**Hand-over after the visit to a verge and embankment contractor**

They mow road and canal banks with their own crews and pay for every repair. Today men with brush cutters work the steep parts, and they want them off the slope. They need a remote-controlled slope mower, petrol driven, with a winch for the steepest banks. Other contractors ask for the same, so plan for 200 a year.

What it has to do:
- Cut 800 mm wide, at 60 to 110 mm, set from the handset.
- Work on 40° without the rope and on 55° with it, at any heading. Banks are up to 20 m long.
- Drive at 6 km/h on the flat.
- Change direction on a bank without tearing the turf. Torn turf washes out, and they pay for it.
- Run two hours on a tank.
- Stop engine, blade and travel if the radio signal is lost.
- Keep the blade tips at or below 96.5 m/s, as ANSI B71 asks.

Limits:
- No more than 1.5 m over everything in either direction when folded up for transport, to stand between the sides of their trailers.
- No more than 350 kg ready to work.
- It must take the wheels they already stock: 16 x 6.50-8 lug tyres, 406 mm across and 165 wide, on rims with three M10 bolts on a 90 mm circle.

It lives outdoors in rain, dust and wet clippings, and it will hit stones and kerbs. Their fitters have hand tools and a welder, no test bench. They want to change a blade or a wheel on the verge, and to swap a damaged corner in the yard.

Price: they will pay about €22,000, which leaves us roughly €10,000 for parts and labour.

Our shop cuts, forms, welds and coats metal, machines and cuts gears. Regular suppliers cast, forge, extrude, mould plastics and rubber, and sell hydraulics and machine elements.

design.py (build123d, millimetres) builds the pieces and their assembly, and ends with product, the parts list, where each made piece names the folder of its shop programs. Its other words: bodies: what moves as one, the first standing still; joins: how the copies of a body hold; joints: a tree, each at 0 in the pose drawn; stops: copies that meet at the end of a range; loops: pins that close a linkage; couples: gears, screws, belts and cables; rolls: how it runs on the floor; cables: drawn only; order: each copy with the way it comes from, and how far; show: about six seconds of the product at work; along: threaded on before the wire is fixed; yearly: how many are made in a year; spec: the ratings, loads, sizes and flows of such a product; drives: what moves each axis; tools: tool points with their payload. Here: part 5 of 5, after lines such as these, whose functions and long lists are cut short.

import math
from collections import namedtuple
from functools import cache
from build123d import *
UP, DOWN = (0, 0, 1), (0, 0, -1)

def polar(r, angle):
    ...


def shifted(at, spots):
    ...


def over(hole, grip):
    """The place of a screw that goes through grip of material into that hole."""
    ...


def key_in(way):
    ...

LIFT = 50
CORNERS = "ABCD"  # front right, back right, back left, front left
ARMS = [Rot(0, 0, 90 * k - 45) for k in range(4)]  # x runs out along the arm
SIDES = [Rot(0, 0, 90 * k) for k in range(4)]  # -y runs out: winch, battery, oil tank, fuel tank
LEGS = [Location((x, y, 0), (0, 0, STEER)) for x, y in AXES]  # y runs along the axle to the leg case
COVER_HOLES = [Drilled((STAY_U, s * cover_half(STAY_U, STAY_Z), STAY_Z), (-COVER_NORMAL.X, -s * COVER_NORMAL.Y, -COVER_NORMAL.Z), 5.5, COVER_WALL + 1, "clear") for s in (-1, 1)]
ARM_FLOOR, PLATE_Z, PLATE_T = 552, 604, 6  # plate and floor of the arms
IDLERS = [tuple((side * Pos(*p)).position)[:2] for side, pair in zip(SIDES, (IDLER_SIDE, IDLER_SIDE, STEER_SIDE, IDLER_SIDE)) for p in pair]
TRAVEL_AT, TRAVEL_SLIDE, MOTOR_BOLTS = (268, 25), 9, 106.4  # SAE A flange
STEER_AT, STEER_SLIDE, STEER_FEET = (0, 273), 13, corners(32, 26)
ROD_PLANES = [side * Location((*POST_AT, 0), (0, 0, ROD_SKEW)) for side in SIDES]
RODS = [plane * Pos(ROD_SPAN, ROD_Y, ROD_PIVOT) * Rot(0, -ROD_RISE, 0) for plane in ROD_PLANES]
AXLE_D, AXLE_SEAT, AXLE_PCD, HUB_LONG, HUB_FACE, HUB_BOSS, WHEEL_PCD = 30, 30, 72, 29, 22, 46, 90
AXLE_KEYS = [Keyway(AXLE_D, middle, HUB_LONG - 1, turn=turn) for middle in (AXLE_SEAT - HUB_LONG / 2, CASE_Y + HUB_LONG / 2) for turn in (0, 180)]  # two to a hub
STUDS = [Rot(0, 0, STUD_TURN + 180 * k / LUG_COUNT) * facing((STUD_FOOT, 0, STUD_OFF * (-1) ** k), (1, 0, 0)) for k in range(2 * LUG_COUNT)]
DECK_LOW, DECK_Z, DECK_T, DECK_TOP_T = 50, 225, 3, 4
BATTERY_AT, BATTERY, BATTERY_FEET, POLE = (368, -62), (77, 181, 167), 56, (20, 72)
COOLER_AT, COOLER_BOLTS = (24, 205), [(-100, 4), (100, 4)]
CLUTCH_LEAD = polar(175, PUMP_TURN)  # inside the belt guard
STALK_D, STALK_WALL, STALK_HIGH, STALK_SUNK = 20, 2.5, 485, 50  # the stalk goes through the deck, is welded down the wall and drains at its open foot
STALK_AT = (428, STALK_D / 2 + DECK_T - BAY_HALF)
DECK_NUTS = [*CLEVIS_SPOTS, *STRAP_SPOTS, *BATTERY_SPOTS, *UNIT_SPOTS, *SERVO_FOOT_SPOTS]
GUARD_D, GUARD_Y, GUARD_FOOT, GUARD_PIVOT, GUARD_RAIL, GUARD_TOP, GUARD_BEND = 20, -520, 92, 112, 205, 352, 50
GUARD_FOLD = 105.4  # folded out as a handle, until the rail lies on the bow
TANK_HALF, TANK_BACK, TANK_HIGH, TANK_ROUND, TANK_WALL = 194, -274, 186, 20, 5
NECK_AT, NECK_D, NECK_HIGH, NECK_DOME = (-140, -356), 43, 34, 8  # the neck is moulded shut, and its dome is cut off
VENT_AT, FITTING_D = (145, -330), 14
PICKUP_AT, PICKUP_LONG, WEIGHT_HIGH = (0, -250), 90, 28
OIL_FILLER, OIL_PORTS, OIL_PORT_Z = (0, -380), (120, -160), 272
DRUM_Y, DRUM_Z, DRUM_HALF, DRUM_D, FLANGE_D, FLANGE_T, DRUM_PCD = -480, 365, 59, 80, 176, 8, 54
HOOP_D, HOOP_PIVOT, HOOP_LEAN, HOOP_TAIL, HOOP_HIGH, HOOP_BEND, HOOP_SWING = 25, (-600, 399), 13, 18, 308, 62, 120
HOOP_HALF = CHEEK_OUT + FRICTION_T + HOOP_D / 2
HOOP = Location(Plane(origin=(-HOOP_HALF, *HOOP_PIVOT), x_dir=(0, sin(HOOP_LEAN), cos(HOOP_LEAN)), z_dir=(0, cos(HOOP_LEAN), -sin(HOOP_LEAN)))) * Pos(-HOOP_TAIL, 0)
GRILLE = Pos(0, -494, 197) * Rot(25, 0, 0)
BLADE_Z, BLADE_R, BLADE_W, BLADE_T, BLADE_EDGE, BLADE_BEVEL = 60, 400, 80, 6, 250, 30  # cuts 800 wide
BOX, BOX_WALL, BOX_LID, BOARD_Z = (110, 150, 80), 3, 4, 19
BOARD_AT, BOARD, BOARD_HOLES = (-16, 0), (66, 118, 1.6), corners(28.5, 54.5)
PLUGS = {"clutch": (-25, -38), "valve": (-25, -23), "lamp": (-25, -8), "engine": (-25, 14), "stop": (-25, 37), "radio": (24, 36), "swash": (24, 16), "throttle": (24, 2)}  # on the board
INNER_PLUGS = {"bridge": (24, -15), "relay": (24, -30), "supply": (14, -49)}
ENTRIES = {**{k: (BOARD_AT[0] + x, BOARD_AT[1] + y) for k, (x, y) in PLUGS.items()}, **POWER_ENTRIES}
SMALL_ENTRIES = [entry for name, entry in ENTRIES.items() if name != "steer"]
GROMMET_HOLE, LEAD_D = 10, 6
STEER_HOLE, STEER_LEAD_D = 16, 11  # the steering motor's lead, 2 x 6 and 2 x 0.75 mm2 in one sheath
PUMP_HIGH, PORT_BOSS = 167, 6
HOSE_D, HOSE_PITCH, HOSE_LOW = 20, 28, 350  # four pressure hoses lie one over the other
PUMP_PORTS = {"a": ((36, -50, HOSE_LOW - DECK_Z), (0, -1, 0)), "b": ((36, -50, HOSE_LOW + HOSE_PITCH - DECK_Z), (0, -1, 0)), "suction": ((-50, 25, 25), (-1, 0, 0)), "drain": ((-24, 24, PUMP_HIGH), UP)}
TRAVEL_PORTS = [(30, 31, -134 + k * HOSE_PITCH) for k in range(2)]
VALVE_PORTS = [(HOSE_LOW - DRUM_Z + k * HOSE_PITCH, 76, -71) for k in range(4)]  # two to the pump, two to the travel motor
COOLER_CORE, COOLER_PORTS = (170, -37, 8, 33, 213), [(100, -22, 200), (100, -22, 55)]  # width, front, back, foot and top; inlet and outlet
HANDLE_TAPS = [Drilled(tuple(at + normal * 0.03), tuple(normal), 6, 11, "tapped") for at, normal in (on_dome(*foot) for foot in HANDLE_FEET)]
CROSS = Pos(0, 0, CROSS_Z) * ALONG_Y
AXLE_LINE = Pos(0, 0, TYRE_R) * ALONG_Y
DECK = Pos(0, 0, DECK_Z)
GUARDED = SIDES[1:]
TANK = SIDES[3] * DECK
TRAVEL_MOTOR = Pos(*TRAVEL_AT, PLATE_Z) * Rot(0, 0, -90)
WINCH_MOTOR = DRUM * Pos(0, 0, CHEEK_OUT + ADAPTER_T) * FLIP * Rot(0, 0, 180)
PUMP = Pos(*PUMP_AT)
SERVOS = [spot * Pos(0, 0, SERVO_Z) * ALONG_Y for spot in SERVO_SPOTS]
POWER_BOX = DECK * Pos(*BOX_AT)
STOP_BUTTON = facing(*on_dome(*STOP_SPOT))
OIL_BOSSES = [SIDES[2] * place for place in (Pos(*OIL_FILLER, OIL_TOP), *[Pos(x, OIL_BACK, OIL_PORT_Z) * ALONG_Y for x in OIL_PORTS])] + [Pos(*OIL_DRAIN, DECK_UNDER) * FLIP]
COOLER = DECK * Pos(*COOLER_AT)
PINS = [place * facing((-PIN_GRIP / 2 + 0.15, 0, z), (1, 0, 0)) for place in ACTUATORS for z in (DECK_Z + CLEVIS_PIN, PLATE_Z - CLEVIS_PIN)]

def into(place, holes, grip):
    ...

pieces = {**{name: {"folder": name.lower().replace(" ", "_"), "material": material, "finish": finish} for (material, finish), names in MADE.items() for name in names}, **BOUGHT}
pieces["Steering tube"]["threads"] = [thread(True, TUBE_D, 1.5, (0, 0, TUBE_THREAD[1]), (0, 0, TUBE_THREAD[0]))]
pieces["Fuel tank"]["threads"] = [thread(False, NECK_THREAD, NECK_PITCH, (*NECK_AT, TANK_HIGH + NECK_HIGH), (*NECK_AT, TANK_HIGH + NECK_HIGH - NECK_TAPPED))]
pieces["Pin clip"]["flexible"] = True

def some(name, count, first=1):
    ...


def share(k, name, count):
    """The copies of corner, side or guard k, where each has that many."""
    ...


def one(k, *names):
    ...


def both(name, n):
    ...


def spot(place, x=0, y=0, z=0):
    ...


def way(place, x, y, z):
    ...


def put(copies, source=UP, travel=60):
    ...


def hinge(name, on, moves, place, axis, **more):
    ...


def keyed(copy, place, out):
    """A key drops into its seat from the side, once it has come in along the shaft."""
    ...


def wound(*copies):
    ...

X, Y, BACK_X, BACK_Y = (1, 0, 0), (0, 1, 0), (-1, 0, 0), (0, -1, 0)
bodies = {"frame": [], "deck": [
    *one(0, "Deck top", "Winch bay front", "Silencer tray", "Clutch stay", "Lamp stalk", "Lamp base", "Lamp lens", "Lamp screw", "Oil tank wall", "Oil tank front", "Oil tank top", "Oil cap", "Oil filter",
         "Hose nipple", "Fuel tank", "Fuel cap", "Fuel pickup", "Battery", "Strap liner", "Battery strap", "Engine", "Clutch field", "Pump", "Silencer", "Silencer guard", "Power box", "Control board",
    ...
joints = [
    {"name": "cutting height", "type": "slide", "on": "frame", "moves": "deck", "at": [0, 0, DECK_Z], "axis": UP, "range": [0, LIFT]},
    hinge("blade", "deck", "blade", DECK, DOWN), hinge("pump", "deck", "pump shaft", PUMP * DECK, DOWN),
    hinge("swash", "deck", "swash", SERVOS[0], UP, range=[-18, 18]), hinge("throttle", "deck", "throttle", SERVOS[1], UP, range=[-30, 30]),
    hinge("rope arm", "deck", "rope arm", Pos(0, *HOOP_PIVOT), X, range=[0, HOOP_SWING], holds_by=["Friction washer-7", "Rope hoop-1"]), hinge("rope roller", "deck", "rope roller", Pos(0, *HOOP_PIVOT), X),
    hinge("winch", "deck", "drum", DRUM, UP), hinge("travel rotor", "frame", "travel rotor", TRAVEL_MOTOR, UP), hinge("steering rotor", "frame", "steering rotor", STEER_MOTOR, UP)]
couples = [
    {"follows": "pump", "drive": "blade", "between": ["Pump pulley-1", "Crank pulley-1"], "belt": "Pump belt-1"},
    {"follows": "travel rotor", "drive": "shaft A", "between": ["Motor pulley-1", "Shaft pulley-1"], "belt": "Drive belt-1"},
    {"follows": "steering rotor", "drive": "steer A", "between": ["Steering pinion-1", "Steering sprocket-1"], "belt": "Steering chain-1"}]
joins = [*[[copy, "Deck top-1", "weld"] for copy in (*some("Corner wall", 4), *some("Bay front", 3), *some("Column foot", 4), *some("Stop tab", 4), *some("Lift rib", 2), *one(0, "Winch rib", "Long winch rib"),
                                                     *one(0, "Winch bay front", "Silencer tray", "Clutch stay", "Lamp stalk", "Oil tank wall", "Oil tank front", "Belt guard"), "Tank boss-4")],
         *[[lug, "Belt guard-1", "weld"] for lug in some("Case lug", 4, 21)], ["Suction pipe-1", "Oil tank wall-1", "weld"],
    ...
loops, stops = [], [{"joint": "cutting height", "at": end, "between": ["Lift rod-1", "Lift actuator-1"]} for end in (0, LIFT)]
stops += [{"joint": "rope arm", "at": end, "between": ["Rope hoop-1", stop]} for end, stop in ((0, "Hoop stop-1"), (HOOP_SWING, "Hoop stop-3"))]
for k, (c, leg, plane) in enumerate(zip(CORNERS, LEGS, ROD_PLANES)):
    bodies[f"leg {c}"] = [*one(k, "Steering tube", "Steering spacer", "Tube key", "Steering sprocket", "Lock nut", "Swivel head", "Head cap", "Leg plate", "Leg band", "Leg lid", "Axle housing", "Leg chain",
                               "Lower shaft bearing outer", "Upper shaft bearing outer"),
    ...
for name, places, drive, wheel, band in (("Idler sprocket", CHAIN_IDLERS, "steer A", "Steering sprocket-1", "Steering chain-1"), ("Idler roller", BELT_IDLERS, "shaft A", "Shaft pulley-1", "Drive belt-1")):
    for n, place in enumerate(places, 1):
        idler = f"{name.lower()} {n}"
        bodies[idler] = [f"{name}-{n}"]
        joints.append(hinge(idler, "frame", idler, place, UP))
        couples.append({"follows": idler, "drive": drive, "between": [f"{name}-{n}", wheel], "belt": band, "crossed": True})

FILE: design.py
for k, (name, side) in enumerate(zip(("battery guard", "oil tank guard", "fuel tank guard"), GUARDED)):
    bodies[name] = [*one(k, "Guard hoop", "Guard rail"), *share(k, "Guard end", 2)]
    joints.append(hinge(name, "deck", name, side * Pos(0, GUARD_Y, GUARD_PIVOT), X, range=[0, GUARD_FOLD], holds_by=[f"Friction washer-{2 * k + 1}", f"Guard hoop-{k + 1}"]))
    stops += [{"joint": name, "at": 0, "between": [f"Guard hoop-{k + 1}", f"Guard stop-{2 * k + 1}"]}, {"joint": name, "at": GUARD_FOLD, "between": one(k, "Guard rail", "Guard bow")}]
    joins += [[*one(k, "Guard rail", "Guard hoop"), "weld"], *[[end, f"Guard hoop-{k + 1}", "weld"] for end in share(k, "Guard end", 2)],
              *[[copy, bracket, "weld"] for bracket, stop in zip(share(k + 1, "Guard bracket", 2), share(k, "Guard stop", 2)) for copy in (f"Guard bow-{k + 1}", stop)]]


def leg_steps(k):
    leg, c = LEGS[k], CORNERS[k]
    out, back, side = way(leg, *Y), way(leg, *BACK_Y), way(leg, *X)
    return {"group": f"leg {c}", "steps": [
        put(one(k, "Leg plate")), put(one(k, "Leg band"), out), put(share(k, "Case lug", 5), out),
        {"group": f"axle bearings {c}", "steps": [put(one(k, "Axle housing")), put(both("Axle", 2 * k + 1), out), put(one(k, "Axle spacer"), out), put(both("Axle", 2 * k + 2), out)]},
        put(f"@axle bearings {c}", back), put(share(k + 2, "Slot washer", 4), out), put(share(k, "Axle housing bolt", 4), out),
        {"group": f"head {c}", "steps": [
            put(one(k, "Swivel head")), put(share(k, "Head dowel", 2), out), put(both("Cross", 2 * k + 1), out, 70), put(one(k, "Cross spacer"), out), put(both("Cross", 2 * k + 2), out),
            {"group": f"cross shaft {c}", "steps": [put(one(k, "Cross shaft")), put(one(k, "Bevel key"), side), put(one(k, "Bevel wheel"), out, 120)]},
            put(f"@cross shaft {c}", back, 180), put(one(k, "Head cap"), back), put(share(k, "Cap screw", 4), back),
            {"group": f"tube {c}", "steps": [
                put(one(k, "Steering tube")), put(both("Lower shaft", k + 1), DOWN), put(one(k, "Shaft spacer"), UP, 110), put(both("Upper shaft", k + 1)),
                {"group": f"shaft {c}", "steps": [put(one(k, "Drive shaft")), put(one(k, "Pinion key"), side), *[put(copy, DOWN) for copy in one(k, "Bevel pinion", "Pinion washer", "Pinion screw")]]},
                put(f"@shaft {c}", DOWN, 170)]},
            put(f"@tube {c}"), put(share(k, "Tube screw", 4))]},
        put(f"@head {c}", back), put(share(k, "Head bolt", 4), out),
        put(one(k, "Axle"), back, 120), keyed(f"Sprocket key-{k + 1}", leg * CROSS, 50),
        *[keyed(copy, leg * AXLE_LINE * key_in(seat), math.copysign(50, seat.middle - AXLE_SEAT)) for copy, seat in zip(share(k, "Axle key", 4), AXLE_KEYS)],
        {"group": f"hub {c}", "steps": [put(f"Hub-{2 * k + 1}"), put(one(k, "Axle seal"), out)]},
        put(f"@hub {c}", back), put(f"Hub-{2 * k + 2}", out), put(one(k, "Wheel sprocket", "Small sprocket"), out), put(share(k, "Sprocket bolt", 3), out),
        put(f"End washer-{3 * k + 1}", back), put(f"Axle bolt-{2 * k + 1}", back), put(some("End washer", 2, 3 * k + 2), out), put([f"Axle bolt-{2 * k + 2}", f"Cross shaft bolt-{k + 1}"], out),
        wound(f"Leg chain-{k + 1}"), put(one(k, "Leg lid"), out), put(share(k, "Lid screw", 5), out),
        {"group": f"wheel {c}", "steps": [put(one(k, "Rim")), put(one(k, "Tyre"), back, 170), *each_along(share(k, "Tyre stud", len(STUDS)), [leg * AXLE_LINE * stud for stud in STUDS])]}, put(f"@wheel {c}", back, 200), put(share(k, "Wheel bolt", 3), back, 120)]}


def guard_steps(k):
    side = SIDES[k]
    left, right, out = way(side, *BACK_X), way(side, *X), way(side, *BACK_Y)
    brackets, bolts, nuts = share(k, "Guard bracket", 2), share(k, "Bracket bolt", 4), share(k, "Bracket nut", 4)
    steps = [{"group": f"bow {k}", "steps": [put(f"Guard bow-{k}" if k else "Front bar-1"), put(brackets[0], left), put(brackets[1], right), *[put(share(k - 1, "Guard stop", 2), UP, 40)] * (k > 0)]},
             put(f"@bow {k}", out, 130), put(bolts[::2], left), put(bolts[1::2], right),
             *[{"put": [nut], "path": [way(side, 40 * (-1) ** n, 0, 0), [0, 0, 150 if k == 0 and n < 2 else -150]]} for n, nut in enumerate(nuts)]]
    if k:
        steps += [{"group": f"hoop {k}", "steps": [put(f"Guard hoop-{k}"), put(f"Guard rail-{k}", DOWN, 140), put(share(k - 1, "Guard end", 2), DOWN)]}, put(f"@hoop {k}", out), put(share(k - 1, "Friction washer", 2), out),
                  put(f"Guard bolt-{2 * k - 1}", left), put(f"Guard bolt-{2 * k}", right), put(f"Wing nut-{2 * k - 1}", right), put(f"Wing nut-{2 * k}", left)]
    return steps


def each_along(names, places, travel=40):
    return [put(name, way(place, *UP), travel) for name, place in zip(names, places)]


GRILLE_UP = way(GRILLE, *UP)
order = [
    put("Deck top-1"), put(some("Corner wall", 4), DOWN), put(["Winch bay front-1", *some("Bay front", 3)], DOWN, 200), put(one(0, "Silencer tray", "Clutch stay"), DOWN, 200),
    put(some("Lift rib", 2), DOWN, 200), put(one(0, "Winch rib", "Long winch rib"), DOWN, 200), put("Belt guard-1", DOWN, 200), put(some("Case lug", 4, 21), DOWN),
    put([*some("Column foot", 4), *some("Stop tab", 4), "Lamp stalk-1"]), put("Oil tank wall-1"), put("Suction pipe-1", Y), put("Oil tank front-1", Y), put("Oil tank top-1"),
    *each_along(some("Tank boss", 4), OIL_BOSSES), put("Oil cooler-1", UP, 150), put(some("Unit screw", 2, 5)),
    *each_along(one(0, "Oil cap", "Oil filter", "Hose nipple", "Drain plug"), OIL_BOSSES, 90), put([*some("Column", 4), *some("Rod post", 4)]), put([*some("Column bolt", 4), *some("Post bolt", 4)], DOWN),
    *[step for k in range(4) for step in guard_steps(k)],
    {"group": "throttle servo", "steps": [put("Servo bracket-2"), put(["Servo-2", "Servo arm-1"]), put(some("Servo screw", 2, 3), Y)]}, put("@throttle servo"), put(some("Servo foot screw", 2, 3)),
    put(some("Tab pad", 4)), put("Deck grommet-1"), put(one(0, "Engine", "Crankshaft"), UP, 130), put(some("Engine bolt", 4), DOWN), put(one(0, "Pump", "Pump shaft", "Pump trunnion")), put(some("Slot washer", 4, 5), DOWN), put(some("Pump bolt", 4), DOWN),
    put("Silencer-1", UP, 130), put(some("Exhaust screw", 4), BACK_Y), put(some("Silencer screw", 2), DOWN), put("Silencer guard-1", GRILLE_UP), put(some("Guard plate screw", 2), GRILLE_UP),
    {"group": "swash servo", "steps": [put("Servo bracket-1"), put(one(0, "Servo", "Servo shaft"), BACK_Y), put(some("Servo screw", 2), Y), put("Swash coupling-1", Y)]},
    put("@swash servo", BACK_Y, 20), put(some("Coupling screw", 2)),
    put(one(0, "Fuel tank", "Battery", "Power box", "Radio receiver", "Main switch"), UP, 300), put(one(0, "Pickup weight", "Fuel pickup", "Vent valve"), UP, 230), put("Fuel cap-1"),
    {"group": "battery strap", "steps": [put("Battery strap-1"), put("Strap liner-1", Y)]}, put("@battery strap", UP, 200),
    *[step for k in range(2) for step in ({"group": f"tank strap {k}", "steps": [put(one(k, "Tank strap")), put(one(k, "Tank liner"), Y)]}, put(f"@tank strap {k}", UP, 200))],
    put([*some("Strap screw", 6), *some("Unit screw", 4)], UP, 90), put(some("Box screw", 2), DOWN), put(one(0, "Control board", "Motor bridge", "Run relay"), UP, 80), put(some("Board screw", 7), UP, 80),
    {"group": "box lid", "steps": [put("Power box lid-1"), put([*some("Lid grommet", len(SMALL_ENTRIES)), "Steering grommet-1"], UP, 15)]}, put("@box lid"), put(some("Box lid screw", 4)),
    put(["Clevis-1", "Clevis-3"]), put(some("Lower clevis screw", 4)), put(some("Servo foot screw", 2)), put(some("Deck nut", len(DECK_NUTS)), DOWN, 10), put(one(0, "Lift actuator", "Lift rod")), put(one(1, "Lift actuator", "Lift rod")),
    keyed("Crank key-1", Location(), -100), keyed("Pump key-1", PUMP, -40), put(one(0, "Crank pulley", "Pump pulley"), DOWN, 110), put("Pulley washer-1", DOWN), put("Pump pulley screw-1", DOWN),
    wound(*some("Pump belt", 2)), put(one(0, "Clutch field", "Clutch rotor"), DOWN, 90), put("Crank bolt-1", DOWN), put("Belt guard lid-1", DOWN, 90), put(some("Lid screw", 4, 21), DOWN),
    put("Blade holder-1", DOWN), put(some("Holder bolt", 4), DOWN), put("Blade-1", DOWN), put(some("Blade bolt", 2), DOWN),
    put("Clevis pin-1", BACK_X, 48), put("Clevis pin-3", X, 48), put(["Pin clip-1"], way(PINS[0], *BACK_X), 20), put(["Pin clip-3"], way(PINS[2], *BACK_X), 20),
    {"group": "winch", "steps": [
        put("Drum tube-1"), put("Drum flange-1", BACK_X), put("Drum flange-2", X), put("Drum stub-1", BACK_X), put("Drum hub-1", X), put(some("Drum screw", 4), BACK_X), put(some("Drum screw", 4, 5), X), wound("Rope-1"),
        {"group": "left cheek", "steps": [put("End bell-1"), put(both("Drum", 1), X), put("Bell plug-1", BACK_X), put("Left cheek-1", X), put(some("Hoop stop", 4)[::2], BACK_X), put(some("Cheek bolt", 4), X)]}, put("@left cheek", BACK_X),
        {"group": "right cheek", "steps": [put("Motor adapter-1"), put("Right cheek-1", BACK_X), put(some("Hoop stop", 4)[1::2], X), put(some("Cheek bolt", 4, 5), BACK_X)]}, put("@right cheek", X),
        {"group": "winch motor", "steps": [put(one(0, "Winch motor", "Winch motor shaft")), put("Motor key-2", way(WINCH_MOTOR, *X))]}, put("@winch motor", X, 80), put(some("Winch motor bolt", 2), X),
        {"group": "roller", "steps": [put("Rope roller-1"), put("Roller bush-1", BACK_X), put("Roller bush-2", X), put("Cross bar-2", X, 170)]}, put("@roller", BACK_Y), put("Cross bar-1", BACK_Y), put("Tie bar-1"),
        put(one(0, "Tie screw", "Cross bar screw"), BACK_X), put(one(1, "Tie screw", "Cross bar screw"), X),
        {"group": "rope arm", "steps": [put("Rope hoop-1"), put("Rope eye-1", way(HOOP, *X)), put(some("Hoop end", 2), way(HOOP, *BACK_X), 40)]},
        put("@rope arm", way(HOOP, *X), 90), put(some("Friction washer", 2, 7), BACK_Y), put("Hoop bolt-1", BACK_X), put("Hoop bolt-2", X)]},
    {"put": ["@winch"], "path": [[0, 0, 25], [0, -220, 0]]}, put(some("Winch foot bolt", 6), UP, 30), put(some("Winch foot nut", 6), DOWN),

    {"group": "frame", "steps": [
        put("Frame plate-1"), put(some("Arm web", 8), DOWN), put(some("Arm floor", 4), DOWN), put(some("Frame beam", 4), DOWN), put([*some("Column sleeve", 4), *some("Rod lug", 4)], DOWN),
        put(some("Sleeve foot", 4), DOWN), put(some("Cover stay", 4)), put(some("Column bush", 8)[::2], DOWN), put(some("Column bush", 8)[1::2]),
        *[step for k in range(4) for step in (
            {"group": f"corner {k}", "steps": [put(one(k, "Corner housing")), put(both("Steering", 2 * k + 1), DOWN), put(one(k, "Steering seal"), DOWN), put(one(k, "Steering spacer")), put(both("Steering", 2 * k + 2))]},
            put(f"@corner {k}", DOWN, 80),
            {"group": f"bumper {k}", "steps": [put(one(k, "Bumper")), put(one(k, "Bumper plate"), DOWN)]}, put(f"@bumper {k}", DOWN))],
        put(some("Housing screw", 16)), put(some("Bumper screw", 16), DOWN), put(["Clevis-2", "Clevis-4"], DOWN), put(some("Upper clevis screw", 4)), put(some("Clevis nut", 4), DOWN),
        put(some("Idler washer", 8), DOWN), put(some("Idler bolt", 8), DOWN, 115), put(some("Idler washer", 8, 9), UP, 110),
        put(one(0, "Travel motor", "Travel motor shaft"), DOWN, 80), put(some("Travel motor washer", 2)), put(some("Travel motor bolt", 2)), put(some("Travel motor nut", 2), DOWN),
        put(one(0, "Steering motor", "Steering motor shaft"), DOWN, 80), put(some("Slot washer", 4)), put(some("Steering motor screw", 4)),
        put("Motor key-1", way(TRAVEL_MOTOR, *X), 10), put("Motor key-3", X, 10), put(["Motor pulley-1", "Steering pinion-1"]), put(some("End washer", 2, 13)), put(some("Motor shaft bolt", 2)),
        *[put(one(n, sleeve, wheel), UP, 110) for sleeve, wheel in (("Sprocket sleeve", "Idler sprocket"), ("Idler sleeve", "Idler roller")) for n in range(len(IDLERS))], put(some("Idler washer", 8, 17))]},
    put("@frame", UP, 420), {"put": ["Clevis pin-2"], "path": [[-48, 0, 0], [-62, 62, 0], [0, 0, 200]]}, {"put": ["Clevis pin-4"], "path": [[48, 0, 0], [62, -62, 0], [0, 0, 200]]},
    put(["Pin clip-2"], way(PINS[1], *BACK_X), 20), put(["Pin clip-4"], way(PINS[3], *BACK_X), 20),
    *[step for k, plane in enumerate(ROD_PLANES) for step in (
        {"group": f"rod {k}", "steps": [put(one(k, "Radius rod")), put(one(k, "Rod eye"), way(RODS[k], *X)), put(one(k, "Slotted eye"), way(RODS[k], *BACK_X))]},
        {"put": [f"@rod {k}"], "path": [way(plane, 0, -20, 0), [0, 0, -22], way(SIDES[k], 900, 0, 0)]}, put(share(k, "Pivot screw", 2), way(plane, *BACK_Y), 25))],
    *[step for k, c in enumerate(CORNERS) for step in (leg_steps(k), put(f"@leg {c}", DOWN, 140), keyed(f"Tube key-{k + 1}", LEGS[k], 60), keyed(f"Pulley key-{k + 1}", LEGS[k], 30))],
    put(some("Steering sprocket", 4)), put(some("Lock nut", 4)), wound("Steering chain-1"), put(some("Shaft pulley", 4)), put(some("End washer", 4, 15)), put(some("Pulley screw", 4)), wound("Drive belt-1"),
    put("Idler bridge-1"), put(some("Idler washer", 8, 25)), put(some("Idler nut", 8)),
    put(one(0, "Lamp base", "Lamp lens")), put("Lamp screw-1", BACK_X, 12), put(some("Corner cover", 4), UP, 200), *each_along(some("Cover screw", 8), [arm * over(hole, 0) for arm in ARMS for hole in COVER_HOLES], 20),
    {"group": "hood", "steps": [put("Hood-1"), put("Hood handle-1"), *each_along(some("Handle screw", 2), into(Location(), HANDLE_TAPS, 0)),
                                put("Stop button-1", way(STOP_BUTTON, *UP)), put("Stop contacts-1", way(STOP_BUTTON, *DOWN))]},
    put("@hood", UP, 250), put(some("Hood washer", 4)), put(some("Hood screw", 4))]


def cable(d, *points, finish="black rubber"):
    """A point is (x, y, z) on the deck, with its heading and another body behind it where they matter."""
    through = []
    for before, (x, y, z, *more), after in zip(points[:1] + points, points, points[1:] + points[-1:]):
        heading = Vector(more[0]) if more else Vector(after[:3]) - Vector(before[:3])
        through.append([more[1] if len(more) > 1 else "deck", [round(x, 2), round(y, 2), round(z, 2)], [round(v, 3) for v in heading.normalized()]])
    return {"d": d, "finish": finish, "through": through}


def in_box(x, y, z):
    return tuple(spot(POWER_BOX, x, y, z))


def leaves(name):
    """From its plug or terminal straight up through its grommet."""
    return [(*in_box(*ENTRIES[name], z), UP) for z in (BOARD_Z + (12 if name in PLUGS else 34), BOX[2] + 14)]


def inner(name, x, y):
    """From a plug on the board over to the bridge or the relay."""
    u, v = shifted(BOARD_AT, [INNER_PLUGS[name]])[0]
    return [(*in_box(u, v, BOARD_Z + 12), UP), (*in_box(u, v, BOARD_Z + 36), UP), in_box((u + x) / 2, (v + y) / 2, BOARD_Z + 52), (*in_box(x, y, BOARD_Z + 34), DOWN)]


def behind_engine(z):
    """Between the engine and the oil cooler."""
    return [(300, 204, z, BACK_X), (215, 204, z, BACK_X), (120, 155, z, BACK_X), (-50, 155, z, BACK_X)]


def pump_port(name, ahead=0):
    """The mouth of a port, or a point ahead of it, heading in."""
    at, out = PUMP_PORTS[name]
    return (*spot(PUMP * DECK, *(Vector(at) + Vector(out) * (PORT_BOSS + ahead))), tuple(-Vector(out)))


def from_valve(k):
    """A pressure hose leaves the winch's valve block through its straight fitting."""
    return [(*spot(WINCH_MOTOR, *(Vector(VALVE_PORTS[k]) + Vector(0, ahead, 0))), Y) for ahead in (0, FITTING)]


FITTING, HOSE_X, HOSE_BENT = 50, TRAVEL_AT[0] + TRAVEL_PORTS[0][1], -85  # the hoses pass between actuator and battery
MINUS_POLE, PLUS_POLE = (tuple(spot(DECK, BATTERY_AT[0] + POLE[0], BATTERY_AT[1] + s * POLE[1], BATTERY[2] + 10)) for s in (-1, 1))
RED = "#b01818 rubber"
# Rails: 12 V from the battery and the engine's 20 A charging coil, through the main switch: 100 A to the starter, and 70 A fused to the power box, 2 x 10 mm2.
#   The run relay (70 A) passes 12 V on to the motor bridge and the fan; the control board takes 13 A from ahead of it, 2 x 2.5 mm2, through its own 15 A fuse, and makes 5 V, 0.1 A for its controller.
# Steering motor, 40 A (55 A peak), and its brake: bridge channel 1, 2 x 6 and 2 x 0.75 mm2. Lift actuators, 5 A each: channels 2 and 3, 2 x 1.5 mm2 and three Hall wires each; they stop if 0.5 out of step.
# Oil cooler's fan, 5 A: from the run relay through a fuse in its lead and its own thermostat, 2 x 1.5 mm2.
# Blade clutch and brake, 4 A, and beacon, 0.5 A: one low-side switch each on the board, 2 x 1 mm2. Winch and travel shut-off valves, 1.5 A each: two more, 3 x 1 mm2.
# Engine loom, 4 x 1 mm2: run (fuel valve and ignition relay, 1 A) and start relay (1 A) by low-side switches, oil-pressure switch to an input.
# Swash and throttle servos, 2 A each: 12 V and a pulse from the board, 3 x 0.75 mm2. Radio receiver, 0.2 A: 12 V and a serial line, 4 x 0.5 mm2, and its stop relay, 2 x 1.25 mm2.
# Stop chain, 9 A: the stop button (2 x 1.25 mm2) and the receiver's stop relay in series feed run relay, clutch, valves, beacon and the engine's run line.
#   Either stops engine and motors and brakes the blade, whatever the controller does. With the engine the oil pressure falls, and the brakes of travel motor and winch close.
cables = [
    cable(9, (*PLUS_POLE, UP), (414, 30, 442, (0.85, 0.53, 0)), (440, 52, 400, DOWN), (440, 52, 290, DOWN), (447, 17, 254, BACK_Y), finish=RED),
    cable(9, (447, -29, 250, BACK_Y), (449, -66, 290, UP), (453, -20, 345, Y), (453, 140, 360, Y), (385, 204, 372, BACK_X), *behind_engine(372), (-98, 155, 375, BACK_X), (-128, 143, 375, (-1, -1, 0)), (-140, 113, 375, BACK_Y), (-140, 95, 375, BACK_Y), finish=RED),
    cable(9, (*MINUS_POLE, UP), (358, -112, 440, (-0.8, 0.6, 0)), (299, -62, 399, (-1, 0.3, -0.1)), (240, -52, 372), (190, -43, 360, BACK_X), (128, -43, 360, BACK_X)),
    cable(STEER_LEAD_D, *leaves("steer"), (418, 100, 436), (318, 170, 444), (220, 248, 430, (-1, 0.3, 0), "frame"), (150, STEER_AT[1] - 4, 502, UP, "frame")),
    *[cable(LEAD_D, *leaves(name), *points, finish=RED if name == "plus" else "black rubber") for name, points in {
        "plus": [(437, 166, 343, X), (461, 166, 319, DOWN), (458, 110, 240, BACK_Y), (447, 17, 238, BACK_Y)],
        "minus": [(413, 50, 410), (408, -40, 425, BACK_Y), (396, -108, 428), (*MINUS_POLE, DOWN)],
        "lift 1": [(385, 56, 352), (328, 34, 322), (314, -20, 306, BACK_Y), (301, -64, 300, BACK_Y), (268, -96, 297, BACK_X)],
        "lift 2": [(385, 165, 378), *behind_engine(384), (-150, 172, 384), (-188, 130, 330), (-224, 112, 297, BACK_X)],
        "fan": [(385, 194, 350), (300, 208, 345, BACK_X), (205, 214, 345, BACK_X), (125, 252, 348, BACK_X), (COOLER_AT[0] + 35, 247, 348, BACK_X)],
        "swash": [(362, 104, 345), (322, 92, 336), (306, 52, 318), (270, 22, 324), (245, 10, 298, DOWN)],
        "throttle": [(350, 76, 362), (320, 20, 342), (314, -60, 329, BACK_Y), (296, -150, 329), (247, -212, 332), (190, -280, 330), (150, -305, 365), (95, -310, 385), (25, -270, 345), (0, -213, 298, DOWN)],
        "radio": [(360, 190, 345), (300, 200, 325), (262, 208, 306), (245, 212, 271, DOWN)],
        "engine": [(312, 128, 405), (180, 118, 430), (95.5, 95.5, 410, (-1, -1, 0))],
        "stop": [(312, 160, 400), (250, 182, 412), (170, 190, 408), (135, 160, 422), (*polar(197.5, 55), 470, UP), (*polar(197.5, 55), 700, UP), (50, 50, 770), (-25, -100, 765), (*spot(STOP_BUTTON, z=-46.6), way(STOP_BUTTON, *UP))],
        "clutch": [(318, 72, 342), (296, 58, 330), (255, 56, 322), (190, 66, 310), (*CLUTCH_LEAD, 270, DOWN), (*CLUTCH_LEAD, 205, DOWN), (118, 84, 172), (70, 76, 170), (*polar(72, 50), 170, (*polar(-1, 50), 0))],
        "valve": [(324, 50, 375), (316, -30, 366, BACK_Y), (HOSE_X, -110, 364, (-0.25, -1, 0)), (248, -220, 364, (-0.5, -0.87, 0)), (212, -320, 364, BACK_Y), (245, -385, 372), (245, -409, 375, BACK_Y)],
        "lamp": [(352, 60, 405), (385, -40, 430), (424, -135, 450), (STALK_AT[0], STALK_AT[1] + 13.5, 500, UP), (STALK_AT[0], STALK_AT[1] + 13.5, DECK_Z + STALK_HIGH - 28, UP)]}.items()],
    # In the box: signals to the bridge, the relay's coil, the board's minus and its plus from ahead of the relay, and the relay's output to the bridge.
    cable(3, *inner("bridge", 32, -8)), cable(2.5, *inner("relay", 27, 34)), cable(3, *inner("supply", 27, -40)),
    cable(3, *inner("supply", 0, 0)[:2], in_box(16, -30, BOARD_Z + 55), (*in_box(21, 32, BOARD_Z + 55), Y), (*in_box(26, 54, BOARD_Z + 34), DOWN), finish=RED),
    cable(4, (*in_box(44, 36, BOARD_Z + 34), UP), (*in_box(44, 17, BOARD_Z + 53), BACK_Y), (*in_box(44, -2, BOARD_Z + 34), DOWN), finish=RED),
    # Pressure hoses DN12, bent to 90 at the tightest, at 5 m/s: two from the pump to the winch's valve block, two on to the travel motor, 420 long for the lift.
    # Winch and travel motor stand in parallel: they share one pressure, and the flow divides as rope and wheels need it. Either can be shut off. End fittings and heat sleeves are left off
    *[cable(HOSE_D, *from_valve(k), (HOSE_X, HOSE_BENT, HOSE_LOW + k * HOSE_PITCH, Y), pump_port(name, FITTING), pump_port(name)) for k, name in enumerate("ab")],
    *[cable(HOSE_D, *from_valve(k), (HOSE_X, HOSE_BENT, PLATE_Z + port[2], Y, "frame"), (*spot(TRAVEL_MOTOR, *port), Y, "frame")) for k, port in enumerate(TRAVEL_PORTS, 2)],
    # The charge pump draws through the filter; its 11 l/min flush the loop, and go from the pump's case through the cooler to the tank, which sheds 2 kW at 50 K.
    cable(16, (-120, 189, OIL_PORT_Z, BACK_Y), (-106, 155, 268, (1, -1, -0.25)), (-72, 141, 261, (1, 0, -0.25)), (-36, 152, 252, (1, 0.45, -0.2)), (10, 163, 244, X), (100, 163, 244, X), pump_port("suction")),
    cable(12, (*pump_port("drain")[:3], UP), (211, 153, 426, (-1, 0.35, 1)), (183, 163, 438, (-1, 0.35, 0)), (*spot(COOLER, *COOLER_PORTS[0]), BACK_X)),
    cable(12, (*spot(COOLER, *COOLER_PORTS[1]), X), (149.5, 193.5, 277, (1, 1, -0.2)), (-OIL_PORTS[1], 219, OIL_PORT_Z, Y), (-OIL_PORTS[1], 245, OIL_PORT_Z, Y)),
    # Fuel: the soft hose in the tank, the hose to the carburettor and the vent's hose to the air cleaner. Then the throttle wire.
    cable(6, *[(*spot(TANK, *p), *heading) for p, *heading in (((*PICKUP_AT, TANK_HIGH - PICKUP_LONG), DOWN), ((22, -305, 45),), ((-40, -388, 50),), ((-105, -374, 66),), ((*NECK_AT, TANK_WALL + WEIGHT_HIGH), DOWN))]),
    cable(8, (*spot(TANK, *PICKUP_AT, TANK_HIGH + 16), UP), (-262, -40, 462), (-298, -140, 445), (-225, -222, 430), (-140, -258, 405), (-32, -226, 400, X)),
    cable(6, (*spot(TANK, *VENT_AT, TANK_HIGH + 16), UP), (-295, -172, 462), (-220, -232, 455), (-140, -262, 460), (-92, -250, 462, X)),
    cable(3, (*spot(SERVOS[1], 0, -33, 14), X, "throttle"), (50, -195, 345, UP), (32, -215, 385, BACK_X), finish="steel"),
    cable(5, (0, DRUM_Y - 10, DRUM_Z + 74, (0, -1, -0.1)), *[(*spot(HOOP, HOOP_HIGH + s, HOOP_HALF), way(HOOP, *X), "rope arm") for s in (-40, 24)], finish="steel")]

product = {
    "name": "Radio-controlled slope mower with winch", "yearly": 200,
    "pieces": pieces, "bodies": bodies, "joins": joins, "joints": joints, "stops": stops, "loops": loops, "couples": couples, "cables": cables, "order": order,
    "rolls": {"along": way(LEGS[0], *X), "wheels": [[f"wheel {c}", f"Tyre-{k + 1}"] for k, c in enumerate(CORNERS)], "driven_by": "wheel A"},
    "drives": [
        # One motor turns all four wheels: 93 Nm x 53/38 x 30/15 x 40/12 x 0.85. The pump gives 14 cc x 2940 rpm x 0.9 = 37 l/min: 740 rpm at the motor, 6.1 km/h; it climbs at part stroke.
        {"joint": "wheel A", "by": ["Travel motor-1", "Travel motor shaft-1"], "rated": 730, "peak": 880, "speed": 470, "brake": True, "with": "steer A"},
        # One gearmotor turns all four legs: 115 Nm x 32/14 x 0.95, against 130 Nm from the drive shafts and 110 of tyre scrub; its brake holds them.
        {"joint": "steer A", "by": ["Steering motor-1", "Steering motor shaft-1"], "rated": 250, "peak": 340, "speed": 60, "brake": True},
        {"joint": "cutting height", "by": ["Lift actuator-1", "Lift rod-1"], "rated": 5000, "peak": 5000, "speed": 8, "brake": True},
        # At 2300 rpm the blade's tips run at 96 m/s, the most that ANSI B71 allows.
        {"joint": "blade", "by": ["Engine-1", "Crankshaft-1"], "rated": 30, "peak": 39, "speed": 13800, "brake": True},
        # 190 Nm pulls 2.7 kN on the full drum, and the relief valve opens at 230 Nm. Alone on the pump the drum makes 220 rpm.
        {"joint": "winch", "by": ["Winch motor-1", "Winch motor shaft-1"], "rated": 190, "peak": 230, "speed": 1320, "brake": True},
        {"joint": "swash", "by": ["Servo-1", "Servo shaft-1"], "rated": 10, "peak": 14, "speed": 60},
        {"joint": "throttle", "by": ["Servo-2", "Servo arm-1"], "rated": 10, "peak": 14, "speed": 60}],
    "tools": [{"on": "Blade-1", "at": [0, 0, BLADE_Z], "payload_kg": 0}],
    "show": [{"move": {"cutting height": LIFT, "throttle": 25, "blade": 360, "rope arm": 100}, "seconds": 1.2},
             {"move": {"wheel A": 200, "blade": 1440, "swash": 15, "winch": 360}, "seconds": 1.6, "steady": True},
             {"move": {"steer A": 180, "blade": 2520, "swash": 0}, "seconds": 1.6},
             {"move": {"wheel A": 0, "steer A": 360, "blade": 3600, "winch": 0, "cutting height": 0, "throttle": 0, "rope arm": 0}, "seconds": 1.8}],
    "spec": {"grams": 288000, "volts": 12, "loads": [{"on": "Drum tube-1", "newtons": 2500, "way": [0, -1, -0.1]}, {"on": "Rope roller-1", "newtons": 1250, "way": [0, 0, -1]}]},
}
